Our biggest customer is a toy importer who supplies the supermarket chains. They go through the range with us every year and drop whatever came back broken, so I want a new one that survives children. It's a walking toy robot that fires soft discs from its mouth. Switch it on and it shuffles forward, swings its arms, lights up, throws a light pattern on the floor, makes sounds and shoots. One switch, no remote. Age five and up, indoors, on smooth floors. Plan on 100,000 a year.

It must fit a shelf space 280 mm high, 210 mm wide and 160 mm deep, also while it moves, and weigh under 650 g ready to play. It should walk at 30 mm/s or better. It holds ten discs, empties itself within 30 seconds and throws them up to 2 m. A child reloads it without tools and with no loose lid to lose. It should play for two hours on batteries that any shop sells. It has to pass EN 71 and EN IEC 62115, which includes a 90 N pull on the arms. A child will also lean on its head with 50 N, tug at whatever opens for reloading with 20 N, hold a leg while it walks, twist an arm past its swing and jam a bent disc in it. None of that may break it.

You know us: we mould plastics and assemble by hand. The toolroom wants moulds that open straight, and can manage slides on one or two pieces at most. The line has screwdrivers, small presses and glue, so keep the screws alike and let pieces find their own place.

# The design

**The child loads it harder than the walking does**

I budget 520 g with cells; a later sum of the mouldings points to about 580 g, so I use 5.7 N of weight. Walking needs little. The loads that set the sizes are 50 N on the head, 90 N on an arm, and a motor that runs on while a limb or disc is held. So each slow drive needs a place where it gives way before its teeth do.

**Walking without balancing**

A robot that lifts its feet must stand on one. The feet sit 32.5 mm either side of the middle, and their inner edges end about 7 mm short of it, so the robot would fall each time a foot rose. Overlapping soles would cure that but look wrong. Driven wheels under fixed feet would roll well, but the legs would be dummies.

I keep both feet on the floor. Each has two rollers that turn forward only: the foot going forward rolls, the other locks and pushes. A 24-tooth ratchet beside each rubber tyre is caught by a pawl that falls by its weight. A rib stops the pawl at 20° of lift, so it can't tip over when the toy lies on its back.

An eccentric of 3 mm throw works in a slot in each leg, 17 mm above the hip. That swings the leg by asin(3/17) = 10°, and with 66 mm from hip to ankle gives a stride of 23 mm. Two strides, less what ratchets and pivots lose, make about 39 mm per turn. A link inside each leg forms a parallelogram that keeps the sole level.

**Torque at the crank**

If the rolling foot drags with a fifth of the weight, 1.1 N × 66 mm / 17 mm × 3 mm = 13 mN m. Lifting the body by 1 mm each stride adds about 6, and the arms under 5, so I need about 25 mN m. A size 130 motor gives about 1 mN m at 7,000 rpm. Four spur stages reduce it 3 × 3 × 3.6 × 3.8 = 123 times; at 90% a stage that is 80 mN m at 57 rpm.

The last wheel drives the hexagonal crankshaft through six 45° cones on a 6.2 mm radius, held by an 11 N spring. With friction of 0.3 they ride up at 11 × 6.2 × 1.86 = 127 N mm, so a held leg slips at about 0.13 N m.

**Throwing a ring that weighs 0.2 g**

The discs are EVA foam rings, 30 mm across and 3 mm thick, die cut from sheet. A spring plunger is the obvious launcher, but an acetal pusher weighs about 1 g, five times the ring. Bringing both to 8 m/s in 14 mm takes 2.7 N on average, ends in a blow at every shot, and gives no spin.

Instead the ring is nipped between a 19 mm tyre at 16,000 rpm and a fixed soft bumper, squeezed by about 1.5 mm. The tyre runs at 16 m/s and the bumper stands still, so the ring leaves at half that, 8 m/s, spinning. It carries about 10 mJ with its spin; the turning tyre alone stores about 50 mJ, so the small motor needn't supply the burst.

One motor for everything would have to serve 57 and 16,000 rpm through the neck. Three motors of one frame size are simpler: one in the torso, two in the head.

**One ring at a time**

Ten rings stack 30 mm high in a tube over a flat deck. A 2.4 mm pusher, thinner than a ring, slides the lowest one through a 4 mm gate that two can't pass. A cam peg on a 7 mm radius drives it both ways, so there is no return spring. The job needs 2 N × 7 mm = 14 mN m; the feed train, 143 to 1, is rated at 60. Three spring arms in the last wheel click over at about 80, which limits a jam to 11 N in mid-stroke. With the motor at 4,750 rpm, one turn takes 1.8 s. Both trains share the same three cluster gears.

For reloading, the helmet swings back 90° about the ears and stays attached. Its weight holds it at either end, and a key on each ear pin stops it.

**Arms that give way**

A crank pin on each eccentric moves the arm through a link and an 11.6 mm lever. The lever is a split acetal ring on flutes of the arm's hollow stub. It clicks over at about 0.14 N m, or 12 N in the link, and fins stop the arm at 19°. The lamp wires pass through the stub. A cemented collar keeps the lever on; 90 N over its 55 mm² of joint is 1.6 MPa. The pull ends on a rib in the chest, which a 1.2 mm web ties to the side wall.

**Power, light and wires**

Three AA cells give 4.5 V from a bay in the back. The door's screw is captive, as EN IEC 62115 asks. The slide switch breaks the plus lead; behind it come a resettable 1.5 A fuse and a transistor against reversed cells. Sockets differ wherever swapped plugs would matter. Behind the belly lens of 61 facets sits one wide-angle red LED, and a lenslet behind each facet throws a spot, most of them on the floor. Wires run up the neck; the legs have none.

**Pieces for straight-opening moulds**

At 100,000 a year the shells are moulded ABS, mostly 1.8 mm thick with about 1° of draft. Torso, head, arms, legs and feet are halves, so bosses, ribs and bearings point along the mould's opening. Where steel shuts on steel it leans 3.4°. Pegs on slanted trim enter lengthened slots for the same reason. Only the helmet needs slides, for its brow band and ear holes.

Gears, links, rollers and pusher are acetal, which slides on steel and ABS. The motor pinions are PA6, the clutch plate is glass-filled PA6, lenses are PC, and tyres TPE. The cell contacts are stamped steel. The crankshaft is cut from hexagon steel, and the 3 mm hip and link rods from spring steel wire. The rods are knurled while soft, then hardened, and left bare, as plating could make them brittle.

**Putting it together, and opening it again**

Pins and rods are pressed into one half of each gear case and funnelled into the other. Feet close round their rollers, legs round the feet, and the legs hang on the gear case. The works go into the back first, then each arm slides onto its link, then the head, then the chest. Six screws from behind close the torso, four of them also holding the gear case. The toy has 33 tapping screws of one size, 2.3 × 8 mm, and five of two other sizes. The torso's six open it for service.

**Check against the brief**

- Size: met. About 250 mm high, 187 mm wide, and 138 mm deep with arm and legs at the ends of their swing.
- Mass under 650 g: met on the estimate of 520 to 580 g; to be weighed.
- Walking at 30 mm/s: met by calculation, 39 mm × 57 rpm = 37 mm/s.
- Ten discs in 30 s: met from switching on, 10 × 1.8 = 18 s. Missed for rings loaded while the toy runs, which may wait up to 96 s for the motors' rest to end; switching off and on starts them at once. You must tell me whether that will do; if not, the board needs a contact at the helmet that starts them when it shuts.
- Throw of 2 m: missed on the floor. From a mouth 189 mm up, a level throw at 8 m/s lands after 0.2 s, 1.6 m out, less drag. Lift from the spin may help. From a table it has height to spare. The deck must tilt up toward the mouth, which takes room in the head; trial shots have to set the angle.
- Reloading without tools or a loose lid: met.
- Two hours: met by calculation. The three motors draw 0.3 + 0.35 + 0.15 = 0.8 A. The projector's lamp gets 20 mA, the six others 10 mA each, and sounds of 0.1 A for a fifth of the time take another 20 mA, which adds 0.1 A. Steady shooting would take 0.9 A × 2 h = 1.8 Ah, but an alkaline AA gives only about 1.2 Ah at that drain, which is an hour and twenty minutes. So the board runs the launch and feed motors for 24 s of every two minutes, beginning when the toy is switched on. That is time for ten rings, also when weak cells slow the feed. Without these two motors the toy draws 0.9 - 0.35 - 0.15 = 0.4 A, so the mean is (24 × 0.9 + 96 × 0.4) / 120 = 0.5 A, or 1.0 Ah in two hours; a run on fresh cells must confirm the two hours.
- 50 N on the head: met by calculation in the legs, not yet shown in the helmet. Pressed 28 mm ahead of the ears, the helmet puts 50 × 28 / 2 / 6 = 117 N on each ear pin's key; the key and the 1.8 mm shell that stops it have to be worked out, then tested. With both legs sharing, the hip rod sees 28 N × 13.4 mm / 2.65 mm³ = 142 MPa; on one leg alone it doubles. Pressed at the helmet's rear edge with the feet side by side, it also pushes on each level link with 50 × 21.6 / 2 / 12 = 45 N; a link 3 mm thick would buckle at about 63 N. Over one foot that stands half a stride ahead, where leg and link lie only 10.9 mm apart, it is 50 × (21.6 + 11.6) / 10.9 = 152 N. So the link is 5 mm thick; being 4.6 mm wide, it buckles at 63 × 5 × 4.6² / 3³ = 247 N. The link rod sees 152 N × 13.4 mm / 2.65 mm³ = 769 MPa. Pressed 28 mm ahead of the hips, over a foot half a stride behind, the link pulls instead, and the hip rod bears 50 × (28 + 11.6) / 12.7 + 56 = 212 N, or 1,072 MPa. Both are too much for mild steel wire, so both rods are of hardened spring steel, good for about 1,500.
- 20 N on the helmet: to be tested. At the end of its swing a tug at the brow, 45 mm out, puts 20 × 45 / 2 / 6 = 75 N on each ear pin's key.
- 90 N on an arm: to be tested. Only the chest's rib takes it, because the back's sits 4 mm further out to let the arm slide in.
- Held leg, twisted arm, jammed disc: each has its slip, and a 0.5 A fuse guards the launch motor, which has none; to be tested.
- EN 71 and EN IEC 62115: missed with this ring; all else is to be tested. A 30 mm ring fits into the 31.7 mm small-parts cylinder, so I want the test house's view before tools are cut. A younger child could choke on it, so the ring must be wider than 31.7 mm; the tube, lane and mouth grow with it, and tyre and bumper move apart. A ring of 32.5 mm makes the tube 1.25 mm larger all round, but the feed motor stands only 0.9 mm clear of it. So the feed train and both motors have to be laid out anew in the head.
- Slides on one or two pieces at most: met, one.

Two more weak spots stay open. The parallelogram's base is only 13 mm, so play in its pivots lets the body rock by an estimated 1.4° each way; if that upsets the walk in trials, the pivots must fit closer. The pawls run dry and rely on gravity, so fluff could hold one up, and that foot would push with its other roller alone. Runs on a dusty floor must show whether each pawl needs a light spring.

**Rings too small and a throw too short**

The wider ring and the tilted deck aren't in the model that follows yet. Both hold up its release, as they alter moulds.

design.py (build123d, millimetres) builds the pieces and their assembly, and ends with product, the parts list, where each made piece names the folder of its shop programs. Part 1 of 4:

FILE: design.py
"""Disc-shooting walking toy robot. It faces -x, and its left side is -y."""

from functools import cache
from math import acos, atan2, copysign, cos, degrees, dist, pi, radians, sin, sqrt, tan

from build123d import *


def polar(radius, angle, centre=(0, 0)):
    return centre[0] + radius * cos(radians(angle)), centre[1] + radius * sin(radians(angle))


def both(half):
    """A symmetric outline from its right half."""
    return [*half, *((-p[0], *p[1:]) for p in reversed(half) if p[0])]


def flipped(points):
    return [(-p[0], *p[1:]) for p in reversed(points)]


def rect(u0, v0, u1, v1, radius=0):
    return [(u0, v0, radius), (u1, v0, radius), (u1, v1, radius), (u0, v1, radius)]


# ---------------------------------------------------------------- sizes
# An outline is a list of corners (u, v) or (u, v, radius). A row of a sculpted body is (along, low, high, depth, fullness).

# Mouldings
WALL = 1.8
DRAFT = 0.02  # 1.1 degrees, on shells
PIN_DRAFT = 0.012  # 0.7 degrees, on bosses, ribs and bores
LEAST_DRAFT = 0.01  # 0.6 degrees, on polished steel
SHUT_DRAFT = 0.06  # 3.4 degrees, where steel shuts on steel
CORNER_R, LENS_CORNER_R, ROOT_R = 0.8, 0.6, 0.5  # inside corners between walls, in the lenses, and at the roots of ribs, guide walls and pegs
GATE_FLAT = 0.5  # a rim is cut back by this at its gate, so that the vestige stands clear
SECTIONS, RING_POINTS = 26, 32  # of a sculpted body
GLUE_GAP, GLUE_PLAY = 0.08, 0.1  # bond line of the adhesive on a face; play of a glued pin or lamp in its hole
PRESS, PIVOT_PLAY = 0.08, 0.15  # a light press fit; the play of each pivot that keeps the robot upright
TRIM_T, PEG_D = 1.4, 2.4

# Tapping screws, and the bosses and wells that take them
SCREW_D, SCREW_L = 2.3, 8
WASHER_SCREW_L, WASHER_HEAD_D = 6, 7
PILOT_D, PASS_D, BOSS_D = 1.8, 2.6, 4.6
WELL_D, WELL_WALL, WELL_FLOOR, SPIGOT = 4.9, 1.2, 2, 1.2
LUG_T = 2.3
SWITCH_SCREW_D, SWITCH_SCREW_L, SWITCH_PILOT_D = 2, 5, 1.6

# Bought parts: steel pins to ISO 2338, motors of size 130, LEDs of 3 and 5 mm, cells to IEC R6 (AA)
PIN_D, PIN_BORE, GEAR_BORE, PIN_BOSS_D = 2, 2.2, 2.1, 4.2
PIN_GRIP, GRIP_L, PIN_FUNNEL = 0.01, 2.5, 0.5  # each pin is pressed into one half of its case, tight by 1% of its size; a funnel leads it into its seat in the other
AXLE_L, GEAR_PIN_L, FEED_PIN_L = 20, 16, 14
MOTOR_D, MOTOR_FLATS, MOTOR_L, MOTOR_NOSE_D, MOTOR_NOSE_L, MOTOR_SHAFT_D, MOTOR_SHAFT_L, MOTOR_TAG = 20, 15, 25, 6, 1.6, 2, 9.5, 7
KNURL_BORE = 1.95  # on a motor's shaft, whose knurl is 2.15 over its crests and is not drawn
CLIP_GROOVE_D, CLIP_D, CLIP_T, CLIP_MOUTH = 1.9, 4.5, 0.5, 1.64  # E-clip to DIN 6799
CELL_D, CELL_L = 14.3, 50.3
SPEAKER_D, SPEAKER_RIM, SPEAKER_H = 29, 2.2, 5

# Gears
MODULE, PRESSURE_ANGLE, SHIFT, BACKLASH = 0.5, 20, 0.3, 0.12
MOTOR_TEETH, PINION_TEETH, CLUSTER_TEETH, CRANK_TEETH, CAM_TEETH = 8, 10, (24, 30, 36), 38, 44
GEAR_W, GEAR_LEVEL, MOTOR_PINION_L, PINION_L = 2, 2.4, 7, (2.6, 2.6, 5.6)

# Head: (height, half width, depth of the face, depth of the back, their fullnesses)
HEAD_ROWS = ((173, 12, 12, 12, 2.2, 2.2), (173.3, 21, 22, 19.5, 2.3, 2.2), (174.6, 28, 28.5, 24, 2.4, 2.3), (177.5, 33, 33.5, 26.8, 2.4, 2.3), (183, 36.8, 38, 29, 2.4, 2.3),
             (191, 39.3, 40.7, 31, 2.4, 2.25), (201, 41.3, 42.2, 33.6, 2.4, 2.15), (211, 42.3, 42.4, 35.5, 2.4, 2.2), (222, 40.6, 40, 34, 2.4, 2.2), (231, 36, 34, 29.5, 2.3, 2.1),
             (239, 28, 24.8, 21.8, 2.2, 2), (244, 17.5, 15, 12.8, 2.1, 2), (246.3, 4, 3.5, 3, 2, 2))
MUZZLE_ROWS = ((174.2, 10, 21, 3), (175.6, 14.5, 32, 3.4), (179, 18.5, 40.5, 4.2), (184, 21.2, 45.4, 5.2), (191, 22.4, 46.4, 5.8), (200, 22.4, 45, 5.8))
MUZZLE_TOP = (-45, 0, 193.5)
MOUTH = rect(-17.4, 186.4, 17.4, 191.2, 0.4)
NOSE_PLATE = both([(0, 192.5), (9, 192.5), (9, 194.6), (5.6, 203), (5.6, 211), (7.6, 218), (0, 218)])
BROW_PLATE = both([(0, 217.4), (6.6, 217.4), (9.2, 221), (24, 221), (26, 223.6), (6, 223.6), (4.4, 220.6), (0, 220.6)])
EYE_Z, PUPIL_Y, EYE_SEAT, EYE_TILT = 207, 18.8, (7, 37), 0.45  # the seat: a place across and its depth; how it falls back outward
EYE = [(11.2, -11.1, 0.8), (32.4, -11.1, 10.7), (32.4, 11.1, 10.7), (11.2, 11.1, 0.8), (6.2, 0, 18)]
EYE_BALL, EYE_BALL_R, EYE_FLANGE, LENS_T = (9, 7.3), 34, 1.3, 1.2  # the dome's centre: across, depth
IRIS_D, IRIS_DEPTH, EYE_LED_DEPTH = 14.5, 33.9, 29
NECK_R, NECK_Z, NECK_GROOVE, NECK_KEY, NECK_KEY_D = 19, 157.5, (165.8, 170.6), (0, 168.2), 3.4
HEAD_SCREWS, HEAD_JOINT, NECK_SCREWS = ((-23, 229), (23, 229)), 2, ((-10, 162.7), (10, 162.7))
SPEAKER_Z, SPEAKER_X, GRILLE_D, GRILLE_RINGS = 209.5, 28.6, 2, ((0, 1), (4.5, 6), (9, 12))

# Helmet: it swings back about the ears
EAR, EAR_Y, EAR_RING_D, EAR_CAP_D, EAR_CAP_H = (0, 211), 47.2, 29.5, 23.5, 6
EAR_PIN_D, EAR_PIN_END, EAR_KEY_W, EAR_KEY_R, HELMET_SWING = 8, 39.5, 3.2, 8, 90
EAR_SHANK_D, EAR_SHANK_END = 10.5, 43.6  # only the shank is cemented, so that the pin stays dry
EAR_KEY_ANGLE = 90 + HELMET_SWING / 2  # the key swings above the pin, so that a push on the crown finds a whole bearing
HELMET_ROWS = ((186, -46, 42, 45.6, 2.9), (200, -45.4, 40.5, 45.2, 2.8), (211, -44.6, 39.6, 45, 2.65), (222, -42.2, 38.2, 43.8, 2.45), (231, -36.6, 35.2, 39.8, 2.3),
               (239, -28.2, 29, 33, 2.2), (245, -18.2, 20.2, 23.2, 2.15), (247.8, -9, 10.6, 12, 2.05), (248.6, -2.4, 3.6, 3.4, 2))
HELMET_EDGE = [(-70, 224), (-28, 224, 7), (-17.5, 192, 16), (15, 192, 16), (17, 212, 14), (16.6, 226, 20), (21.6, 240), (21.6, 270), (-70, 270)]
HELMET_BAND = [(-60, 220), (-35, 220), (-25, 185), (20, 185), (20, 206), (11, 206), (8, 196.6, 5), (-13.4, 196.6, 9), (-24.4, 228.4, 9), (-60, 228.4)]
HELMET_BEAD = [(-60, 226.6), (-26, 226.6, 8), (-15.2, 193.8, 13), (13, 193.8, 13), (14.4, 208), (8, 208), (8, 197.8), (-12.3, 197.8, 8), (-23.2, 229.7, 10), (-60, 229.7)]
BROW_TAB = both([(0, 221), (4.2, 221), (6, 224.6), (0, 224.6)])
CROWN_Z, CROWN = 229.8, [(-45, -24, 0), (-5, -25.5, 0), (21, -24.5, 3), (21, 24.5, 3), (-5, 25.5, 0), (-45, 24, 0)]
CROWN_BORDER, CROWN_BORDER_T = 4, 1
CROWN_PEGS = ((-16, 0), (12, 0))

# Launcher
DISC_D, DISC_HOLE, DISC_T, DISCS = 30, 12, 3, 10
DECK_Z, PLATE_T, GATE_H = 187, 1.6, 4
COVER_Z = DECK_Z + GATE_H + PLATE_T
MAGAZINE, MAGAZINE_TOP, MAGAZINE_D = (-6, 0), 237.2, 34
MAGAZINE_BORE = 30.6  # at its foot, where it is narrowest, so that a disc drops clear of the pusher and the guide walls
DECK = [(-41, -10), (-37.2, -17.1), (-31.5, -18.5), (-27, -25, 4), (-18, -31, 8), (6, -33, 2), (7.5, -25, 2), (19, -22.5, 2), (23.8, -17.6, 1), (23.8, 19.6, 2), (14, 28, 5), (-2, 32, 2),
        (-8, 22), (-22, 22), (-27, 25, 2), (-31.5, 18.5), (-37.2, 17.1), (-41, 10)]
COVER = [(-36, -17.2, 1), (-31.5, -18.8), (-27, -25, 4), (-18, -31, 8), (6, -33, 2), (7.5, -25, 2), (19, -22.5, 2), (24.4, -17, 2), (24.4, 20.6, 2), (18, 28.4, 5), (8, 34, 5), (-10, 35.1, 1),
         (-25, 30, 1), (-33, 19.5), (-36, 17.2, 1)]
LANE, LANE_OUTSIDE = MAGAZINE_BORE / 2 + 0.3, 17  # from the middle to the faces of the guide walls
GUIDES = (*([(-36, s * LANE), (end - 3, s * LANE), (end, s * (LANE + 0.45)), (end, s * LANE_OUTSIDE), (-36, s * LANE_OUTSIDE)] for s, end in ((1, -24), (-1, -19))),
          [(-7, LANE), (22.4, LANE), (22.4, -LANE), (-7, -LANE), (-7, -LANE_OUTSIDE), (23.6, -LANE_OUTSIDE), (23.6, LANE_OUTSIDE), (-7, LANE_OUTSIDE)])
COVER_SCREWS, COVER_DOWEL = ((-26, -20.5), (2, -27.5), (-27.8, 19.8)), (22, 19.3)
FEED_SCREWS, FEED_JOINT = ((-16.8, 10.8), (-3, -12.5), (12, 13.5)), 181
LAUNCH, LAUNCH_TYRE_D, LAUNCH_RIM_D, LAUNCH_TYRE_W = (-14.5, 23.8), 19, 15, 4.2
TYRE_STRETCH, LAUNCH_STRETCH = 0.5, 0.7  # by which a soft ring's bore is under its seat; 16,000 rpm widen the launch tyre by 0.25
BUMPER, BUMPER_D, BUMPER_PEG_D = (-14.5, -18.2), 8, 4
CAM, CAM_THROW, CAM_PEG_D, CAM_DRUM_D, CAM_FLANGE_D, CAM_STUB_D = (7.4, 0), 7, 4, 18.6, 20.2, 3
CAM_BOSS_D, CAM_FLUTES, CAM_FLUTE_DEPTH = 7.7, 9, 0.55
CLICK_ARMS, CLICK_ARM_R, CLICK_ARM_T, FEED_RIM, FEED_SPOKE = 3, 4.4, 1.3, (8.8, 10.1), (2, 1.4)  # the rim's radii; a spoke's width and height
PUSHER_T, PUSHER_NOSE, PUSHER_TAIL, PUSHER_PLAY, PUSHER_RAIL = 2.4, 10, 22, 0.15, (5, 1.5)
FEED_BEARINGS, FEED_LEVEL, FEED_FLOOR = (170, 85, 52, -5), 184.3, (175.8, 177.2)  # from the cam to the motor; top of the first wheel; the lower plate
FEED_PIN_Z, PIN_LIP_D = (176.7, 172.5, 172.5), 1.4  # the foot of each cluster's pin; a lip in the deck keeps the two under the disc's way down
FEED_PLATE = [(-20.8, 7.6, 4), (-5.4, -16.6, 4), (0.4, -16.6, 4), (11.6, -2.6, 3), (16.6, 16.2, 4), (2.6, 24.8, 3), (-20.8, 13.8, 4)]

# Torso: (height, half width, depth of the chest, depth of the back, their fullnesses)
TORSO_ROWS = ((73.5, 3, 3, 2, 2.3, 2.3), (74, 10, 13, 9, 2.3, 2.3), (75.5, 17, 24, 15, 2.3, 2.4), (80, 26, 33.5, 21, 2.3, 2.6), (87, 33, 39, 26, 2.3, 3), (96, 38, 41.5, 29, 2.4, 3.2),
              (105, 39.5, 43.5, 31, 2.4, 3.4), (114, 41.5, 47.5, 32, 2.5, 3.5), (122, 45.5, 54, 32, 2.6, 3.5), (132, 48, 59, 32, 2.6, 3.5), (141, 48.5, 60, 32, 2.6, 3.5), (150, 48.5, 56.5, 32, 2.5, 3.5),
              (159, 48, 47, 31, 2.5, 3.5), (165, 46.5, 36, 29, 2.7, 3.5), (168.5, 44, 24, 24, 3, 3.5), (170, 39, 13, 13, 3, 3), (170.3, 30, 2, 2, 3, 3))
HIP_GUARD_ROWS = ((85.5, 27, 40, 9, 2.6), (87.5, 19, 47.6, 22, 2.8), (91, 15.5, 49.8, 26.6, 3), (95.5, 14, 50.2, 28, 3), (101, 15, 46, 24, 2.8), (105, 20, 38, 15, 2.6))
HIP_OPENING, HIP_OPENING_TOP = (19, 45.8, 24.2), 96  # inner edge, outer edge, depth; it widens from there toward the seam
SCOOP, SCOOP_DEPTH = [(58, 117), (40.5, 117, 5), (35, 126, 12), (35.5, 149, 20), (43.5, 162.5, 5), (58, 162.5)], 2
SIDE_RIB, SIDE_RIB_H, SIDE_RIB_BACK = [(-6, 129.5), (37, 132.5, 2.5), (37, 140, 4), (12, 152), (-6, 152)], 1.6, 0.8  # depth, height; the back's is shorter by that ratio
BELT, WAIST_CREASE = [(22, 99), (52, 101), (52, 107), (36, 107), (25, 104)], rect(27, 113.6, 52, 114.6)
CROTCH = ((both([(0, 75.5), (6.5, 75.5, 1), (9, 86), (6, 91, 1), (0, 91)]), 0.8), (both([(0, 76.2), (5.8, 76.2, 1), (7.8, 85, 1.5), (0, 85)]), 1.6))  # two plates, and their heights
BADGE_FRAME = both([(0, 147), (4, 148, 2), (11, 157.5, 5), (8.5, 165.6, 2), (0, 165.6)])
CHEST_RIB = [(10.2, 149.5), (11.6, 149.5), (19.5, 162), (19.5, 165.5), (14.5, 165.5), (14, 157)]
STUD, STUD_PEG = [(26.8, 121.5, 0.6), (33, 122.5, 3), (33.4, 131.4, 3), (26.3, 130.6, 0.6)], (29.8, 126.5)
# The stripes and the badge, as seen from 45 degrees above the front
STRIPE = [(31.7, -1.6), (30.5, -6.4, 30), (27, -18), (22.8, -31.5, 60), (17, -48.2, 30), (11.6, -59, 0.8), (19.6, -60.4, 0.8), (24.2, -53.2, 30), (30, -42), (36, -29.3, 60), (41.5, -17, 25), (43.2, -6.8, 20), (43.2, -1.6)]
BADGE = [(-2.6, -52.6, 2), (2.6, -52.6, 2), (7.6, -39, 12), (4.8, -30.8, 2), (-4.8, -30.8, 2), (-7.6, -39, 12)]
BADGE_SEAT, BADGE_H, BADGE_R, BADGE_CROWN = 0.8, 2.7, 29, (0, 159.5)  # the height of the frame that it lies on; its dome
STRIPE_PEGS, BADGE_PEGS = ((25.4, 157), (19.2, 148)), ((0, 160.5), (0, 155))  # as seen from the front
# The projector, about its own axis
POD, POD_R, POD_TILT, POD_FACET = (-36, 0, 127), 28.8, 34, 22.5
BEZEL_T, BEZEL_R, TOOTH_R, BEZEL_TEETH, ARCH_R, ARCH_T, ARCH_END = 1.4, 20.3, 23, ((-67, -45), (-11, 11), (45, 67)), 25.8, 2.2, 113
ARCH_FOOT, ARCH_PEG_R, ARCH_PEGS = 14.8, 23, (-28, 28)
ARCH_RIM, ARCH_RIM_W, ARCH_RIM_END, ARCH_RIM_FLOOR = ((26.1, 21.7), (0, 118.7)), 2.8, 111, 48.5  # as seen from the front: the half axes and middle of its inner edge
DOME_R, DOME_H, DOME_FLANGE_R, DOME_FACETS = 16.6, 9.5, 17.8, ((0, 1), (13, 6), (25, 12), (37, 18), (49, 24))  # rings of facets: tilt, count
LENSLET_R, LENSLET_APEX = 9.5, 17.3  # behind each facet: a focal length of 16, so that each throws a sharp spot
REFLECTOR_R, REFLECTOR_FLANGE, EMITTER_H = 12, (13.6, 1), 2.8  # the lamp's chip lies at the dome's centre
TORSO_LUGS, TORSO_SCREWS = ((-13, 152.2), (13, 152.2), (-11, 81.5), (11, 81.5)), ((-34, 138), (34, 138))
# Battery bay for three AA cells, its door, and the switch
BAY, BAY_FLOOR, DOOR_X, DOOR_T, DOOR_SCREW = (28.8, 102, 147), 17, 32, 1.8, (0, 152.8)  # the bay: half width, bottom, top
DOOR_TAB_Y, DOOR_TAB_W, DOOR_TAB_L, DOOR_CUP_D, DOOR_CUP_T = 14, 6, 2.5, 7.8, 1.4
DOOR_SCREW_D, DOOR_SCREW_L, DOOR_HEAD_D, WAIST_D, WAIST_L = 2.5, 8, 5, 1.8, 5  # captive, as EN IEC 62115 asks: a washer on its waist keeps it in the door
KEEPER_D, KEEPER_T, INSERT_D, INSERT_L = 5, 0.5, 3.5, 4
CELL_X, CELL_Z, CELL_PLUS = 24.4, (109.5, 124.5, 139.5), (-1, 1, -1)  # the side of y to which each cell's plus points
CONTACT_T, CONTACT_R, CONTACT_W, CONTACT_TOP, CONTACT_SLOT, CONTACT_LIP = 0.4, 0.4, 12.2, 30.4, 0.9, (1.3, 1.8)  # the lip over a plate's edge: thickness, overlap
PIP_D, PIP_H, TAG_W, TAG_L, TAG_HOLE_D = 1.8, 1, 3, 4, 1.5
CELL_SPRING_D, CELL_SPRING_WIRE, CELL_SPRING_L = 5, 0.5, round(2 * (BAY[0] - CONTACT_T) - PIP_H - CELL_L, 1)
SWITCH_Z, SWITCH_X, SWITCH_PAD_X, SWITCH_HOLES, SWITCH_TRAVEL, SWITCH_BODY, SWITCH_PITCH = 91, 24.6, 30.6, 19, 3, (14.6, 7, 6), 4.7

# Walking gear. Its depths count toward the left.
CRANK, THROW, CRANK_ANGLE = (0, 109), 3, 216
WALK_BEARINGS, WALK_LEVEL = (143, 82, 170, 225), 1.4  # from the crank to the motor; outer face of the first wheel
CASE = [(-7, 86.5, 3), (7, 86.5, 3), (15.2, 93, 3), (15.2, 99.5, 2), (12.6, 103, 2), (12.6, 128, 6), (-1, 141.5, 5), (-31, 141.5, 4), (-35.6, 131, 4), (-35.6, 113, 5), (-22, 99, 5)]
CASE_LEFT, CASE_SEAM, CASE_RIGHT, CASE_WALL = 4.4, -5, -14, 1.6
CASE_SCREWS, GEAR_PIN_SHIFTS = ((8, 125), (-28, 136.6), (-18, 105)), (0, 0, -GEAR_LEVEL)
LINK_GUIDE = rect(-11.7, 136.3, -5.7, 137.7)  # a blade on each half keeps the arm link on its lever's pin
SHAFT_FLATS, SHAFT_L, CLIP_Y, HUB_D, HUB_END, FLANGE_Y, SLEEVE_Y = 2.5, 37, 12, 6.5, 12.8, 17.6, 19.1
ECCENTRIC_D, ECCENTRIC_Y, CRANK_PIN_D, CRANK_PIN_Y = 8, 22.8, 4.6, 26.2
CRANK_GEAR_W, CLUTCH_T, CLUTCH_D, CLUTCH_R, CLUTCH_HOLES, CLUTCH_SPRING_D, CLUTCH_SPRING_WIRE = 3.6, 1.8, 16.4, 6.2, 12, 4.4, 0.6
CLUTCH_HUB_D, CLUTCH_HUB_L = 6, 2.4
ROD_D, ROD_CHAMFER, HIP_ROD_L, LINK_ROD_L = 3, 0.4, 95, 90
ROD_KNURL = (-18.8, -12.8)  # the depths between which both rods are knurled, before they are hardened, and pressed into the gear case; the knurl is not drawn
BOARD = [(-35, 108, 1), (-15, 108, 1), (-15, 143, 1), (-48.5, 143, 1), (-48.5, 127.6, 1)]
BOARD_Y, BOARD_T, BOARD_HOLE_D, BOARD_SCREWS = 19, 1.6, 2.7, ((-20.5, 132.5), (-31.5, 120))
# The board's keyed sockets: the middle of the pins, the way that the mouth faces, pins, pitch (JST EH 2.5 for 3 A, JST PH 2.0 for 2 A, Molex PicoBlade 1.25 for 1 A).
# Only the two arms have like plugs, and these have the same pin-out; the walking motor's first pin is empty, as a key.
SOCKETS = {"supply": ((-19.7, 115), 270, 2, 2.5), "walk": ((-28.5, 114.6), 270, 3, 2), "launch": ((-44.7, 136.4), 90, 2, 2), "head": ((-36, 138), 90, 6, 1.25),
           "left arm": ((-27.5, 138), 90, 3, 1.25), "right arm": ((-20.9, 138), 90, 3, 1.25), "projector": ((-41, 127), 180, 2, 1.25)}
WIRE_D = 1  # 26 AWG

# Arms, with depths outward from their seam
ARM_Y, SHOULDER, ELBOW, ARM_SWING = 70, (0, 153), (-14, 105.5), (-16.7, 14.6)
BARREL_R, BARREL_IN, BARREL_TAPER, BARREL_CROWN = 16.8, 17.3, 0.03, 160  # a drum that narrows along an arc of that radius
HOOD, HOOD_R, HOOD_RIM, HOOD_SWEEP = (0.4, 152.2), 11.6, ((133, 11), (167, 20.5)), 0.38  # the rim: (height, depth) at its foot and top, and how it reaches out at the rear
SOCKET_R, SOCKET_Y = 15.3, 51.6
BEARING_Y, ARM_SLIDE = 29.7, 4  # the back's bearing lies further out than the chest's, so that the arm can slide in onto its link
BRACE_T, BRACE_START = 1.2, 7  # a web ties each of the chest's bearing ribs to the side wall, from this depth on
STUB_D, STUB_BORE, LEVER_R, LEVER_HUB_R, LEVER_T, LEVER_Y = 12, 6.8, 11.6, 7.4, 3, 26.4  # the bore passes the lamps' plug
STUB_SEAT_D, STUB_FLUTES, STUB_FLUTE_DEPTH, STUB_FLANK, COLLAR_D, COLLAR_SEAT_D, COLLAR_T = 10.6, 12, 0.5, 30, 13, 9.2, 2.2
FIN_W, FIN_R, FIN_L, ARM_STOP = 3, 11.5, 3, 19  # two fins stop a forced arm just past its swing
SHOULDER_PLATES = ((9, 143.6, 0.5), (5.5, 147.6, 1.1))  # depth, lower edge, height
UPPER_ARM_ROWS = ((106, -18, -4, 7, 2.6), (114, -19, 1, 9, 2.8), (125, -16.4, 5.5, 9.2, 3), (138, -13.2, 10, 9.2, 3), (149, -10.5, 11.5, 9, 3))
FOREARM_ROWS = ((-58, 97, 115, 8, 2.3), (-53, 93.5, 118.5, 11.8, 2.3), (-45, 91.5, 120.5, 14, 2.3), (-35, 92, 120.5, 14, 2.3), (-24, 95, 118, 12.2, 2.3), (-13, 97.5, 116, 10.8, 2.3), (-6, 100, 113.5, 8, 2.3), (-3, 105, 108.5, 2.2, 2.3))
WRIST_X, FOREARM_BANDS, CUFF = -54, ((-50, -45.6), (-44.6, -42), (-41, -38.6)), (124, 136.5)
HAND, HAND_Z = [(0, 5.6), (-15.5, 6.4), (-20.6, -1.6), (-23.6, -14.5)], (97, 114.6)  # its back, from the wrist: x, depth
FINGERS, FINGER_GAP, FINGER_BEVEL, PALM_DEPTH, HAND_R = 4, 0.7, 0.9, 3, 4.5
ARM_LENS = [(-9.2, 153.5), (0, 153.5), (9.6, 148), (9.2, 139), (3.8, 130), (3, 122.5), (-2, 116.5), (-10, 114), (-14, 118), (-11.4, 127), (-10, 140)]
ARM_LENS_SEAT, ARM_LENS_H, ARM_LENS_STEP, ARM_LENS_PEGS, ARM_LEDS = 10.4, (9.4, 6.4), 132, ((-3.5, 148.4), (-3, 129)), ((-1, 140), (-6.2, 122))
ARM_LENS_SLOT = 0.6  # the lower peg's hole is this much longer than wide, so that the pegs' distance may scatter
ARM_SCREWS = (((-25, 104.5), 11), ((7.2, 146.4), 8.4))  # place, depth of the pilot
PAD_Z, PAD_IN, PAD_SETBACK, PAD_T, PAD_RIDGES, PAD_RIDGE_END, PAD_PEGS = 156.4, 13, 3, 1.6, ((-10.5, -5.5), (-3.5, 1.5), (3.5, 8.5)), 17.4, (-6, 6)

# Legs and feet, drawn upright, with heights from the floor
LEG_Y = 32.5
HIP, ANKLE, KNEE, HIP_SWING = (0, 92), (0, 26), (0, 48.5), 10.3
LEG_ROWS = ((12, -37, 30, 22, 2.8), (25, -34, 29, 20.2, 2.8), (31.5, -28, 28, 18.8, 2.8), (35, -21.5, 26.8, 17.8, 2.8), (39, -16.5, 24.8, 16.6, 2.8), (45, -15, 21, 15, 2.7),
            (55, -14.8, 17.6, 13.2, 2.6), (65, -14.8, 17.6, 12.5, 2.6), (78, -15, 18, 13, 2.8), (88, -15.5, 18.4, 13, 3), (98, -15.5, 18.4, 13, 3))
SKIRT = [(-45, 36), (-28, 32, 10), (-18, 26, 20), (-8, 17.5, 10), (7, 16.5, 6), (10, 27), (9.5, 43, 2), (19.5, 41, 6), (26, 30), (40, 28), (40, 0), (-45, 0)]
LEG_TOP, TONGUE, TONGUE_RIM, EAR_PLATE_R = 92.6, (10.2, 13.2), 4.8, 6  # the tongue: inner and outer depth
THIGH_CUT = rect(-40, LEG_TOP, 40, 110)
LEG_PLATES = ([(-13.4, 38), (-9, 36), (-7.5, 50), (-9.5, 55), (-13.4, 55)], [(-32, 30), (-17, 25), (-10.5, 32.4), (-19, 35.4), (-32, 35.4)], [(-7, 84), (-6, 77), (0, 71.5), (4, 72.5), (8, 84)],
              *(rect(-13.4, z, 14.5, z + 1.7) for z in (57.5, 60.5, 63.5, 66.5)), *(rect(14, z, 26, z + 1.2) for z in (45.5, 48, 50.5)))
LEG_STUDS = ((1.2, (rect(-15.2, 40.2, -10.5, 42.6), rect(-23.4, 31.4, -17, 33.4), *(rect(x, 87, x + 1.4, 92) for x in (-11, -8.4, 7.6, 10.2, 12.8)))),
             (1.5, (rect(-11.6, 38.6, -9.2, 44.2), rect(-17.8, 30, -15.8, 34.8))))  # by their height
BUCKLE, SHIN_RIVET_D = ((3, 4.8), (-24.6, 0)), 5.6  # as seen from above: half axes, middle
KNEE_CAP_D, KNEE_CAP_SEAT, ANKLE_CAP_D, ANKLE_CAP_SEAT, CAP_PEG_D, CAP_PEG_L = 13, 15.6, 19, 20.4, 4, 3
THIGH_BOSS, THIGH_BOSS_D, SHIN_SCREW = (-17, 87), 9, (-13, 29)
STRUT_X, STRUT_Z, STRUT_PEGS, STRUT_PEG_D, STRUT_RIBS = -16.2, (39.6, 62, 82.2), (48, 72), 3.2, 8
LINK_OFFSET = (12, 5)  # second side of the parallelogram
LINK_TOP, LINK_FOOT = ((p[0] + LINK_OFFSET[0], p[1] + LINK_OFFSET[1]) for p in (HIP, ANKLE))
LINK_W, LINK_T, LEVEL_LINK_T, LINK_EYE_D, LINK_PEG_D = 4.6, 3, 5, 7.6, 4  # the level link is thicker, so that a push on the head doesn't buckle it
ANKLE_PIN_D, ANKLE_PIN_END, ANKLE_GAP, ANKLE_SHOULDER_D, ANKLE_SHOULDER_H = 6, 9, 13.5, 9, 0.5
SOLE_Z, WELT_Z = 0.4, 3.4
FOOT_ROWS = ((-55, -2, 6, 4, 2.8), (-54.5, -6, 10, 10, 2.8), (-52, -11, 15, 16, 2.8), (-46, -16, 20, 21, 2.8), (-37, -20, 24, 23.5, 2.7), (-29, -22.5, 26.1, 24, 2.6), (-19, -19, 23, 22.5, 2.7),
             (-8, -12, 16, 21, 3), (3, -11, 15, 21.5, 3.2), (14, -15, 19, 22.5, 3.4), (25, -18, 22, 21.5, 3.4), (31, -15, 19, 18, 3.4), (32.7, -8, 12, 11, 3.2), (33, -2, 6, 4, 3))
TOWER_ROWS = ((8, -9, 27, 15, 2.8), (19, -9, 27, 15, 2.8), (25, -8, 24.5, 13.2, 2.8), (28.5, -7.5, 21, 12.2, 2.8), (32, -5, 20, 11, 2.8), (36, 1, 19.5, 9.3, 2.8), (42, 3, 19, 8, 2.8))
TOWER_TOP, TOE_BAND = 38, 11
BOOT_TONGUE, BOOT_TONGUE_SIDE = [(23.6, -3), (23.2, 9, 12), (16, 16.5)], [(-30, 12), (-17.6, 12), (-17.6, 27.7), (-30, 27.1)]  # its curve about the ankle; its side view
FOOT_PLATES = ([(-36, 5.5), (-23, 5.5), (-12.5, 15), (-16, 17.5), (-23, 12.5), (-31, 8.6)], [(-27.5, 23.6), (-19.6, 17.6), (-16.6, 19), (-24, 25)],
               [(1.5, 5.5), (37, 5.5), (37, 17), (25, 17.6), (2.5, 10.5)])
FOOT_STRAPS = ([(-44, 15), (-34, 10.2), (-21.5, 16.4), (-31, 23)], [(6.5, 6.4), (19.5, 6.4), (19.5, 14.6), (16, 14), (5.5, 9.4)], [(23, 8), (36, 8), (36, 14.5), (23, 15)])
LACES = ([(-48, 16), (-45.6, 15), (-42.6, 28), (-47, 28)], [(-42.4, 18), (-39.4, 18), (-36.4, 30), (-40, 30)], [(-36.4, 20), (-33.4, 20), (-31.6, 32), (-34.4, 32)])
FOOT_SCREWS = (((-47, 11.5), 11), ((21.5, 19.5), 9))  # place, depth of the pilot
ROLLERS = ((-35, 6.4), (15, 6.4))
ROLLER_W, TYRE_D, TYRE_W, TYRE_SEAT_D = 12, 14, 7, 10
RATCHET_TEETH, RATCHET_D, RATCHET_ROOT_D, RATCHET_W = 24, 12, 10.4, 4
PAWL_PIVOT, PAWL_TIP_ANGLE, PAWL_HUB_D = (10, 4.5), 60, 4.2
PAWL_STOP, PAWL_STOP_T, PAWL_LIFT = (-3.5, 3.8), 1.2, 20  # the foot of the rib over a pawl, from its pivot; the rib's thickness; the lift at which they meet


def train(output, teeth, bearings):
    """The centres of a gear train, from its last wheel back through the clusters to the motor."""
    centres = [output]
    for pair, bearing in zip(meshes(teeth), bearings):
        centres.append(polar(MODULE * sum(pair) / 2, bearing, centres[-1]))
    return centres


def meshes(teeth):
    """The teeth of wheel and pinion at each stage, from the last to the first."""
    return list(zip((teeth, *reversed(CLUSTER_TEETH)), (PINION_TEETH, PINION_TEETH, PINION_TEETH, MOTOR_TEETH)))


def bearing(a, b):
    return degrees(atan2(b[1] - a[1], b[0] - a[0]))


WALK, FEED = train(CRANK, CRANK_TEETH, WALK_BEARINGS), train(CAM, CAM_TEETH, FEED_BEARINGS)
LEVER_PIN = polar(LEVER_R, 180, SHOULDER)
CRANK_PIN_ANGLE = bearing(CRANK, LEVER_PIN) + 90  # both forearms are level
ARM_LINK_L = dist(polar(THROW, CRANK_PIN_ANGLE, CRANK), LEVER_PIN)

# ---------------------------------------------------------------- ways of building

AHEAD = Plane((0, 0, 0), x_dir=(0, -1, 0), z_dir=(-1, 0, 0))  # front view: across, height; depth toward the face
BEHIND = Plane.YZ  # rear view: across, height; depth toward the back
SIDE = Plane.XZ  # side view: x, height; depth toward the robot's left
PLAN = Plane.XY
ASLANT = Plane((0, 0, TORSO_ROWS[-1][0]), x_dir=(0, -1, 0), z_dir=(-1, 0, 1))  # from 45 degrees above the front
BEAM = Plane(POD, x_dir=(0, -1, 0), z_dir=(-cos(radians(POD_TILT)), 0, -sin(radians(POD_TILT))))  # into the projector


def at(view, spot, depth, angle=0, flip=False):
    """A place at a spot of a view, with z along the view's depth, or against it if flipped."""
    return view.location * Pos(*spot, depth) * Rot(0, 0, angle) * Rot(180 * flip, 0, 0)


def outline(points, grow=0.0):
    """A closed wire through corners (u, v) or (u, v, radius), moved outward by grow."""
    spots = [Vector(p[0], p[1]) for p in points]
    hand = copysign(1, sum(a.cross(b).Z for a, b in zip(spots, spots[1:] + spots[:1])))
    edges, joints = [], []
    for k, spot in enumerate(spots):
        a, b = (spot - spots[k - 1]).normalized(), (spots[(k + 1) % len(spots)] - spot).normalized()
        spot = spot + Vector(a.Y + b.Y, -a.X - b.X) * (hand * grow / (1 + a.dot(b)))
        if len(points[k]) > 2 and points[k][2]:
            radius = max(points[k][2] + grow * copysign(1, hand * a.cross(b).Z), 0.2)
            half = acos(a.dot(b)) / 2
            joints.append((spot - a * radius * tan(half), spot + (b - a).normalized() * radius * (1 / cos(half) - 1), spot + b * radius * tan(half)))
        else:
            joints.append((spot,))
    for joint, following in zip(joints, joints[1:] + joints[:1]):
        edges += [Edge.make_three_point_arc(*joint)] if len(joint) > 1 else []
        edges += [Edge.make_line(joint[-1], following[0])] if (joint[-1] - following[0]).length > 1e-6 else []
    return Wire(edges)


def prism(points, view, start, end, grow=0.0, draft=0.0):
    """An outline pushed from depth start to depth end; with draft it narrows toward the end."""
    first = view.offset(start) * outline(points, grow)
    if not draft:
        return Solid.extrude(Face(first), view.z_dir * (end - start))
    return Solid.make_loft([first, view.offset(end) * outline(points, grow - draft * abs(end - start))], ruled=True)


def rod(d, spot, view, start, end, draft=0.0):
    """A round pin or hole at a spot of a view, d across at depth start; with draft it narrows toward the end."""
    base = Plane(view.from_local_coords((*spot, start)), x_dir=view.x_dir, z_dir=view.z_dir * copysign(1, end - start))
    length = abs(end - start)
    return Solid.make_cone(d / 2, d / 2 - draft * length, length, base) if draft else Solid.make_cylinder(d / 2, length, base)


def oval(axes, spot, view, start, end, grow=0.0, draft=0.0):
    """An ellipse with those half axes at a spot of a view, pushed from depth start to depth end."""
    rims = [view.offset(depth) * Pos(*spot) * Rot(0, 0, 90 * (axes[1] > axes[0])) * Wire.make_ellipse(max(axes) + by, min(axes) + by)
            for depth, by in ((start, grow), (end, grow - draft * abs(end - start)))]
    return Solid.make_loft(rims, ruled=True)


def turned(profile, spot=(0, 0), view=PLAN, grow=0.0):
    """A profile of (radius, depth) corners, revolved about a spot of a view."""
    solid = Solid.revolve(Face(Plane.XZ * outline(profile, grow)), 360, Axis.Z)
    return view.location * Pos(*spot) * Rot(0, 0, 37) * solid


def ball(radius, centre=(0, 0, 0)):
    return Pos(*centre) * Rot(90, 0, 0) * Rot(0, 0, -37) * Solid.make_sphere(radius)


def cap_radius(rim, height):
    """The radius of a dome with that rim's radius and height."""
    return (rim ** 2 + height ** 2) / (2 * height)


def hexagon(flats, angle=0):
    return [polar(flats / sqrt(3), angle + 60 * k) for k in range(6)]


def past(view, depth=0.0):
    """All that lies deeper than depth in a view."""
    return prism(rect(-400, -400, 400, 400), view, depth, depth + 400)


def short_of(view, depth=0.0):
    return prism(rect(-400, -400, 400, 400), view, depth - 400, depth)


def slope(point, normal):
    """All that lies on the side of a slanted plane to which its normal points."""
    return past(Plane(point, z_dir=normal))


def rounded(body, radius, pick):
    """A body with a fillet on each edge whose middle is picked."""
    return body.solid().fillet(radius, [edge for edge in body.edges() if pick(edge @ 0.5)])


@cache
def skin(rows, view, grow=0.0, lying=False, draft=DRAFT):
    """A smooth body through rows (along, low, high, depth, fullness), its surface moved outward by grow.
    The rows follow the view's height, or its width if lying. Fullness 2 is an ellipse, 4 a rounded box. The half in view has draft."""
    steps = [dist(a[:3], b[:3]) for a, b in zip(rows, rows[1:])]
    rates = [[(v - u) / h for u, v in zip(a, b)] for a, b, h in zip(rows, rows[1:], steps)]
    slopes = [rates[0], *([2 * p * q / (p + q) if p * q > 0 else 0 for p, q in zip(a, b)] for a, b in zip(rates, rates[1:])), rates[-1]]

    def point(s, angle):
        k = 0
        while k < len(steps) - 1 and s > steps[k]:
            s, k = s - steps[k], k + 1
        t, h = s / steps[k], steps[k]
        along, low, high, depth, n = [(1 + 2 * t) * (1 - t) ** 2 * a + t * (1 - t) ** 2 * h * p + t * t * (3 - 2 * t) * b + t * t * (t - 1) * h * q
                                      for a, b, p, q in zip(rows[k], rows[k + 1], slopes[k], slopes[k + 1])]
        r = (abs(cos(angle)) ** n + abs(sin(angle)) ** n) ** (-1 / n)
        return (low + high + (high - low) * r * sin(angle)) / 2, along, -depth * r * cos(angle)

    def chord(a, b):
        return Vector(*(v - u for u, v in zip(point(*a), point(*b))))

    sections = []
    for i in range(SECTIONS):
        s, ring = sum(steps) * i / (SECTIONS - 1), []
        for j in range(RING_POINTS):
            angle = 2 * pi * j / RING_POINTS
            p = Vector(*point(s, angle))
            normal = chord((s - 1, angle), (s + 1, angle)).cross(chord((s, angle - 0.02), (s, angle + 0.02))).normalized()
            ring.append(p + normal * (grow - draft * p.Z))
        if i in (0, SECTIONS - 1):
            ring = [Vector(p.X, ring[RING_POINTS // 4].Y, p.Z) for p in ring]
        ring = [view.from_local_coords((p.Y, p.X, p.Z) if lying else p) for p in ring]
        sections.append(Wire([Edge.make_spline(ring, periodic=True, parameters=list(range(RING_POINTS + 1)))]))
    return Solid.make_loft(sections)


def boss(spot, view, joint=0.0, length=60):
    """A screw boss that ends in a spigot, just past the joint's depth."""
    return rod(BOSS_D, spot, view, joint - SPIGOT, joint + length, -PIN_DRAFT)


def gussets(spot, view, depth, length=60):
    """Two ribs on a boss, whose ends are the shoulder for a lug."""
    return prism(rect(spot[0] - 0.6, spot[1] - 4, spot[0] + 0.6, spot[1] + 4), view, depth, depth + length, draft=-PIN_DRAFT)


def lug_slot(spot, view, toward, start, end):
    """A slot for a boss to pass, open toward an angle."""
    half = BOSS_D / 2 + 0.15
    corner = lambda along, across, *radius: (*polar(across, toward + 90, polar(along, toward, spot)), *radius)
    return prism([corner(-half, -half, half - 0.1), corner(12, -half - 0.3), corner(12, half + 0.3), corner(-half, half, half - 0.1)], view, start, end)


def pilot(spot, view, top, depth, d=PILOT_D):
    """The hole for a tapping screw from depth top on, with a lead-in."""
    way = copysign(1, depth)
    return turned([(0, top - way), (PASS_D / 2, top - way), (PASS_D / 2, top), (d / 2 + 0.05, top + 0.5 * way), (d / 2 + 0.05 - PIN_DRAFT * abs(depth), top + depth), (0, top + depth)], spot, view)


def well_wall(spot, view, joint=0.0, length=60):
    return rod(WELL_D + 2 * WELL_WALL, spot, view, joint + 0.1, joint + length, -PIN_DRAFT)


def well(spot, view, joint=0.0, length=60):
    """The socket for the other half's spigot, the screw's hole, and the well for its head."""
    seat, socket = joint + SPIGOT + WELL_FLOOR, BOSS_D / 2 + 0.1
    return turned([(0, joint - 1), (socket, joint - 1), (socket, joint + SPIGOT), (PASS_D / 2, joint + SPIGOT), (PASS_D / 2, seat), (WELL_D / 2, seat),
                   (WELL_D / 2 + PIN_DRAFT * length, seat + length), (0, seat + length)], spot, view)


def pin_seat(spot, view, mouth, end, pressed, d=PIN_D, funnel=PIN_FUNNEL):
    """The hole for a steel pin or rod, from its mouth to a depth. A tight one has a lead-in and ends straight; a free one has a funnel."""
    size, lead, straight = (d * (1 - PIN_GRIP), 0.25, GRIP_L) if pressed else (d + 0.08, funnel, 0)
    way, tapered = copysign(1, end - mouth), max(abs(end - mouth) - lead - straight, 0)
    neck = size / 2 + PIN_DRAFT * tapered
    corners = [(neck + lead, mouth), (neck, mouth + way * lead), (size / 2, mouth + way * (lead + tapered)), (size / 2, end)]
    return turned([(0, mouth), *(a for a, b in zip(corners, [*corners[1:], (0, end)]) if dist(a, b) > 0.01), (0, end)], spot, view)


def flutes(diameter, count, depth, flank, first=0.0):
    """V-shaped grooves round a shaft, as triangles; flank is the angle at which a click's nose climbs out."""
    half = (depth + 0.3) / tan(radians(flank))
    return [[polar(across, angle + 90, polar(along, angle)) for along, across in ((diameter / 2 - depth, 0), (diameter / 2 + 0.3, -half), (diameter / 2 + 0.3, half))]
            for angle in (first + 360 * k / count for k in range(count))]


def stop_sector(centre, width, reach, swing):
    """The outline in which an upright fin of that width and reach swings to and fro."""
    flank = [polar(width / 2, -swing / 2, polar(along, 90 - swing / 2)) for along in (reach + 0.5, 0)]
    return [(centre[0] + u, centre[1] + v) for u, v in both([(0, reach + 0.9), polar(reach + 0.9, 90 - swing / 3), *flank])]


def hollow(room, view, *features):
    """What is taken out of a body to leave its half shell: the room and the other half, less the bosses and ribs."""
    return room.fuse(short_of(view)).cut(*features)


def gear(teeth, shift):
    """An involute gear's section, with a tooth on the u axis."""
    pitch = MODULE * teeth / 2
    base, root, tip = pitch * cos(radians(PRESSURE_ANGLE)), pitch + MODULE * (shift - 1.25), pitch + MODULE * (shift + 0.9)
    involute = lambda r: tan(a := acos(min(base / r, 1))) - a
    half = lambda r: degrees((MODULE * (pi / 2 + 2 * shift * tan(radians(PRESSURE_ANGLE))) - BACKLASH / 2) / (2 * pitch) + involute(pitch) - involute(r))
    foot, edges = max(base, root), []
    for k in range(teeth):
        at = lambda r, side, k=k: polar(r, 360 * k / teeth + side * half(r))
        for side in (-1, 1):
            edges.append(Edge.make_three_point_arc(at(foot, side), at((foot + tip) / 2, side), at(tip, side)))
            edges += [Edge.make_line(at(root, side), at(foot, side))] if foot > root else []
        edges += [Edge.make_line(at(tip, -1), at(tip, 1)), Edge.make_line(at(root, 1), at(root, -1, k + 1))]
    return Face(Wire(edges))


# ---------------------------------------------------------------- head

def head_skin(view, grow=0.0):
    front = view == AHEAD
    return skin(tuple((z, -w, w, f if front else b, n if front else m) for z, w, f, b, n, m in HEAD_ROWS), view, grow)


@cache
def head_form(view, grow=0.0):
    """The skull with its neck, which is open below; the face has a muzzle."""
    with BuildPart() as form:
        add([head_skin(view, grow), rod(2 * (NECK_R + grow), (0, 0), PLAN, NECK_Z + grow, HEAD_ROWS[3][0])])
        if view == AHEAD:
            muzzle = skin(tuple((z + grow * (z - 185) / 11, -w - grow, w + grow, depth + grow, n) for z, w, depth, n in MUZZLE_ROWS), AHEAD)
            add(muzzle - slope(Vector(MUZZLE_TOP) + (0, 0, grow), (-0.17, 0, 1)))
    return form.part


def ear_key(grow=0.0):
    """The fin on an ear cap's pin, which stops the helmet at both ends of its swing."""
    half = EAR_KEY_W / 2 + grow
    return [polar(across, EAR_KEY_ANGLE + 90, polar(along, EAR_KEY_ANGLE, EAR)) for along, across in ((0, -half), (EAR_KEY_R + grow, -half), (EAR_KEY_R + grow, half), (0, half))]


def head_notches(view, grow=0.0):
    """The ear bearings with their stop sectors, and the opening over the magazine."""
    sector = stop_sector(EAR, EAR_KEY_W, EAR_KEY_R, HELMET_SWING)
    radius, x = MAGAZINE_BORE / 2 + 0.6, MAGAZINE[0]
    end, corner = (x - radius, radius - 0.5) if view == AHEAD else (x + radius, 10)
    seam = radius + SHUT_DRAFT * (radius - x)
    hatch = [(-end, 2 * seam - radius), (-end, radius - 2 * seam), (end, -radius, corner), (end, radius, corner)]
    return [prism(hatch, PLAN, MAGAZINE_TOP - 2, 255, grow),
            *(part for s in (1, -1) for part in (rod(EAR_PIN_D + 0.3 + 2 * grow, EAR, SIDE, 37 * s, 46 * s), prism(sector, SIDE, 37.5 * s, 45.5 * s, grow)))]


def below_neck(view, lift=0.0):
    """All that lies under the foot of the neck, which rises from the seam."""
    return slope((0, 0, NECK_Z + 0.1 + lift), view.z_dir * SHUT_DRAFT - Vector(0, 0, 1))


def head_half(view, features, outside=()):
    """A shell of the head: a ledge under the deck, a rib over the motor that it covers, and the neck's collars. The rib is notched clear of the ear's stop."""
    low, high = NECK_GROOVE
    side, reach = (-1, LAUNCH[1] + 5.6) if view == AHEAD else (1, FEED[-1][1] + 6)
    rib = prism(rect(side * reach, COVER_Z + MOTOR_L + 0.4, side * 50, COVER_Z + MOTOR_L + 1.7), view, 1, 30, draft=-PIN_DRAFT)
    rib -= prism(rect(side * (EAR_PIN_END - 3), EAR[1], side * 55, EAR[1] + 2 * EAR_KEY_R), view, 0, EAR_KEY_R, draft=PIN_DRAFT)
    with BuildPart() as half:
        add(head_form(view))
        add([turned([(0, low - 2), (NECK_R + 2.4, low - 1.4), (NECK_R + 2.4, low - 0.2), (0, low + 1.2)]),
             turned([(0, high - 1.2), (NECK_R + 1.4, high + 0.1), (NECK_R + 1.4, high + 5), (0, high + 5)]), *outside])
        add(hollow(head_form(view, -WALL), view, *features,
                   prism(rect(-0.6, 170, 0.6, DECK_Z - PLATE_T - 0.25), view, 23 if view == AHEAD else 20.5, 50, draft=-PIN_DRAFT), rib), mode=Mode.SUBTRACT)
        add([*head_notches(view), below_neck(view)], mode=Mode.SUBTRACT)
    return half.part


def eye_outline(side=1):
    points = [(u, v + EYE_Z, r) for u, v, r in EYE]
    return points if side > 0 else flipped(points)


def eye_plane(behind=0.0, side=1):
    """The slanted seat of an eye, or a plane further back."""
    return Plane((behind - EYE_SEAT[1], -side * EYE_SEAT[0], 0), x_dir=(0, 0, 1), z_dir=(-1, -side * EYE_TILT, 0))


def eye_seat(behind=0.0, side=1):
    return short_of(eye_plane(behind, side))


def eye_windows(grow=0.0):
    return [prism(eye_outline(side), AHEAD, 24, 48, grow + 0.3, DRAFT) for side in (1, -1)]


def mouth(grow=0.0):
    return prism(MOUTH, AHEAD, 50, 36, grow + 0.15, DRAFT)


def make_face_shell():
    sockets = [prism(eye_outline(side), AHEAD, 22, 48, 1.5, -PIN_DRAFT) - eye_seat(0, side) for side in (1, -1)]
    posts = [part for spot in HEAD_SCREWS for part in (boss(spot, AHEAD, HEAD_JOINT), gussets(spot, AHEAD, HEAD_JOINT + 1.9))]
    with BuildPart() as face:
        add(head_half(AHEAD, [*sockets, *posts, *(boss(spot, AHEAD) for spot in NECK_SCREWS)], [head_skin(AHEAD, 0.6) & prism(NOSE_PLATE, AHEAD, 37, 50)]))
        add((head_skin(AHEAD, 1.1) & prism(BROW_PLATE, AHEAD, 25, 50)) - head_skin(AHEAD, -WALL / 2))
        add([*eye_windows(), mouth(), *(pilot(spot, AHEAD, HEAD_JOINT - SPIGOT, 16) for spot in HEAD_SCREWS), *(pilot(spot, AHEAD, -SPIGOT, 13) for spot in NECK_SCREWS)], mode=Mode.SUBTRACT)
    return face.part


def rear_head_screws():
    return [*((spot, -HEAD_JOINT) for spot in HEAD_SCREWS), *((spot, 0) for spot in NECK_SCREWS)]


def make_rear_head():
    centre, radius = (0, SPEAKER_Z), SPEAKER_D / 2
    seat = turned([(radius + 0.35, SPEAKER_X - 2.5), (radius + 1.3, SPEAKER_X - 2.5), (radius + 1.5, 40), (radius - 1.5, 40), (radius - 1.3, SPEAKER_X), (radius + 0.05, SPEAKER_X), (radius + 0.05, SPEAKER_X - 2.2)], centre, BEHIND)
    with BuildPart() as head:
        add(head_half(BEHIND, [seat, *(well_wall(spot, BEHIND, joint) for spot, joint in rear_head_screws())]))
        add([*(well(spot, BEHIND, joint) for spot, joint in rear_head_screws()), rod(NECK_KEY_D + 0.2, NECK_KEY, BEHIND, NECK_R - 3, NECK_R + 3),
             *(rod(GRILLE_D, polar(r, 360 * k / count, centre), BEHIND, SPEAKER_X + 1, 40) for r, count in GRILLE_RINGS for k in range(count))], mode=Mode.SUBTRACT)
    return head.part


EYE_CENTRE = (-EYE_BALL[1], -EYE_BALL[0], EYE_Z)


def eye_ball(grow=0.0):
    return ball(EYE_BALL_R + grow, EYE_CENTRE)

def eye_room(play=0.0):
    """The bore of an eye lens's sleeve."""
    return prism([(u, v, max(r, LENS_T + CORNER_R)) for u, v, r in eye_outline()], AHEAD, 20, 48, 0.2 - play - LENS_T, DRAFT)


def make_eye_lens():
    """A clear dome on a sleeve, with a flange behind the face."""
    room = rounded(eye_room() & eye_ball(-LENS_T), LENS_CORNER_R, lambda p: dist(p, EYE_CENTRE) > EYE_BALL_R - LENS_T - 0.01)
    with BuildPart() as lens:
        add(prism(eye_outline(), AHEAD, 24, 48, 0.15, DRAFT) & eye_ball())
        add(prism(eye_outline(), AHEAD, 20, 42, EYE_FLANGE) & eye_seat(GLUE_GAP))
        add([eye_seat(GLUE_GAP + LENS_T), room], mode=Mode.SUBTRACT)
    return lens.part


def make_eye_cup():
    """The dark back of an eye, with the seat for its iris and its lamp."""
    pupil, back = (PUPIL_Y, EYE_Z), 2 * GLUE_GAP + LENS_T
    with BuildPart() as cup:
        add(prism(eye_outline(), AHEAD, 20, 42, EYE_FLANGE) & eye_seat(back))
        add(rod(IRIS_D + 2, pupil, AHEAD, IRIS_DEPTH, 20, -DRAFT))
        add((eye_room(0.1) & eye_ball(-LENS_T - 0.4) & prism(rect(0, 190, 13.5, 225), AHEAD, 19, 49, draft=DRAFT)) - prism(eye_outline(), AHEAD, 48, 20, -2.5, DRAFT))
        add([eye_seat(back + LENS_T), rod(IRIS_D - 0.6, pupil, AHEAD, IRIS_DEPTH - LENS_T, 20, -DRAFT)], mode=Mode.SUBTRACT)
        add(rod(7.4, pupil, AHEAD, IRIS_DEPTH - 0.5, EYE_LED_DEPTH + 1, DRAFT))
        add([rod(5 + GLUE_PLAY, pupil, AHEAD, EYE_LED_DEPTH, EYE_LED_DEPTH + 3.5), rod(5.3, pupil, AHEAD, EYE_LED_DEPTH + 3.5, IRIS_DEPTH + 1)], mode=Mode.SUBTRACT)
    return cup.part


def make_iris():
    """A blue diffuser with a raised ring, round the lamp that is the pupil."""
    with BuildPart() as iris:
        with BuildSketch(Plane.XZ):
            Polygon((2.7, 0), (IRIS_D / 2, 0), (IRIS_D / 2, 1.1), (6.2, 1.1), (5.8, 1.5), (4.2, 1.5), (3.6, 1.2), (2.7, 1.2), align=None)
        revolve(axis=Axis.Z)
    return iris.part


def helmet_skin(grow=0.0):
    return skin(HELMET_ROWS, SIDE, grow, draft=0)


def helmet_outline():
    """The side view of the helmet, and the tab on its brow that lifts it."""
    return prism(HELMET_EDGE, SIDE, -70, 70) + prism(BROW_TAB, AHEAD, 30, 70)


def make_helmet():
    """The lid over the magazine: a dome with a brow band that runs round the ears."""
    with BuildPart() as helmet:
        add(helmet_skin())
        add(helmet_skin(1) & prism(HELMET_BAND, SIDE, -60, 60))
        add(helmet_skin(1.6) & prism(HELMET_BEAD, SIDE, 0, 50, draft=LEAST_DRAFT) + prism(HELMET_BEAD, SIDE, 0, -50, draft=LEAST_DRAFT))
        add([turned([(0, 41 * s), (EAR_RING_D / 2 + 0.6, 41 * s), (EAR_RING_D / 2, (EAR_Y - 0.6) * s), (EAR_RING_D / 2 - 0.6, EAR_Y * s), (0, EAR_Y * s)], EAR, SIDE) for s in (1, -1)])
        add(helmet_outline(), mode=Mode.INTERSECT)
        add([helmet_skin(-WALL), *(rod(PEG_D + 0.2, spot, PLAN, 238, 255) for spot in CROWN_PEGS)], mode=Mode.SUBTRACT)
        add([part for s in (1, -1) for part in (rod(EAR_SHANK_D + GLUE_PLAY, EAR, SIDE, 40 * s, 50 * s), prism(ear_key(0.1), SIDE, 40.5 * s, 49 * s))], mode=Mode.SUBTRACT)
    return helmet.part


def make_crown_stripe():
    with BuildPart() as stripe:
        add(helmet_skin(CROWN_BORDER_T) & prism(CROWN, PLAN, CROWN_Z, 255))
        add(helmet_skin(TRIM_T) & prism([(x, y - copysign(CROWN_BORDER, y), r) for x, y, r in CROWN], PLAN, CROWN_Z, 255))
        add(helmet_skin(GLUE_GAP), mode=Mode.SUBTRACT)
        add([rod(PEG_D, spot, PLAN, 238, 255) & helmet_skin(TRIM_T / 2) - helmet_skin(0.3 - WALL) for spot in CROWN_PEGS])
    return stripe.part


def ear_cap_layer():
    """The ball that runs through the middle of the dome's wall."""
    radius = cap_radius(EAR_CAP_D / 2 - 0.7, EAR_CAP_H - 1.9)
    return ball(radius, (0, 0, EAR_CAP_H - 0.8 - radius))


def make_ear_cap():
    """A dome on a hollow pin, which is the helmet's pivot."""
    radius, reach = EAR_CAP_D / 2, EAR_Y - EAR_PIN_END
    with BuildPart() as cap:
        with BuildSketch(Plane.XZ):
            with BuildLine():
                Polyline((0, EAR_CAP_H), (0, EAR_CAP_H - 1.6))
                RadiusArc((0, EAR_CAP_H - 1.6), (radius - 1.5, 0.8), cap_radius(radius - 1.5, EAR_CAP_H - 2.4))
                Polyline((radius - 1.5, 0.8), (radius - 1.5, 0), (radius, 0), (radius, 1.4))
                RadiusArc((radius, 1.4), (0, EAR_CAP_H), -cap_radius(radius, EAR_CAP_H - 1.4))
            make_face()
        revolve(axis=Axis.Z)
        add(rod(EAR_PIN_D + 0.1, (0, 0), PLAN, EAR_CAP_H - 1.2, -reach, PIN_DRAFT))
        add(rod(EAR_SHANK_D + 0.14, (0, 0), PLAN, EAR_CAP_H - 1.6, EAR_SHANK_END - EAR_Y, PIN_DRAFT))
        add(prism(rect(2, -EAR_KEY_W / 2, EAR_KEY_R, EAR_KEY_W / 2), PLAN, EAR_CAP_H, -reach, 0.13, PIN_DRAFT) & ear_cap_layer())
        add(rod(EAR_PIN_D - 2.6, (0, 0), PLAN, -reach, EAR_CAP_H - 2, PIN_DRAFT), mode=Mode.SUBTRACT)
    return cap.part


# ---------------------------------------------------------------- torso

def torso_skin(view, grow=0.0):
    front = view == AHEAD
    return skin(tuple((z, -w, w, f if front else b, n if front else m) for z, w, f, b, n, m in TORSO_ROWS), view, grow)


def pod(grow=0.0):
    """The bulge round the projector, with the flat that its lens sits on. Inside the wall the flat's edge is rounded."""
    bulge = ball(POD_R + grow, POD) - past(BEAM, POD_FACET + grow)
    return rounded(bulge, WALL, lambda p: BEAM.to_local_coords(p).Z > POD_FACET + grow - 0.01) if grow == -WALL else bulge


def bay(grow=0.0):
    """The battery bay. On the cells' side it is rounded where its long walls meet the floor."""
    half, bottom, top = BAY
    box = prism(rect(-half, bottom, half, top, 1 if grow else 0), BEHIND, BAY_FLOOR + grow, 40, -grow, -PIN_DRAFT)
    return box if grow else rounded(box, CORNER_R, lambda p: p.X < BAY_FLOOR + 0.01 and abs(p.Y) < 1)


@cache
def torso_form(view, grow=0.0):
    """Chest or back, with the scoops and ribs under the arms, the shoulder sockets and the guards over the hips."""
    guard = skin(HIP_GUARD_ROWS, view, grow)
    socket = [(0, 38), (SOCKET_R - 2 + grow, 38), (SOCKET_R + grow, 45), (SOCKET_R - 0.3 + grow, SOCKET_Y - 0.3 + grow), (0, SOCKET_Y + 1 + grow)]
    with BuildPart() as form:
        add(torso_skin(view, grow))
        add([prism(scoop, view, -6, 58, -grow, -DRAFT) - torso_skin(view, grow - SCOOP_DEPTH) for scoop in (SCOOP, flipped(SCOOP))], mode=Mode.SUBTRACT)
        add([torso_skin(view, SIDE_RIB_H + grow) & prism([(depth * (-1 if view == AHEAD else SIDE_RIB_BACK), *rest) for depth, *rest in SIDE_RIB], SIDE, 30 * s, 60 * s, grow) for s in (1, -1)])
        add([guard, mirror(guard, Plane.XZ, mode=Mode.PRIVATE), *(turned([(r, d * s) for r, d in socket], SHOULDER, SIDE) for s in (1, -1))])
        if view == AHEAD:
            add(pod(grow))
        else:
            add(prism(rect(-15, SWITCH_Z - 6, 15, BAY[1] - 4, 3), BEHIND, 18, SWITCH_PAD_X + grow, grow + 0.2, DRAFT))
            add(bay(grow), mode=Mode.SUBTRACT)
    return form.part
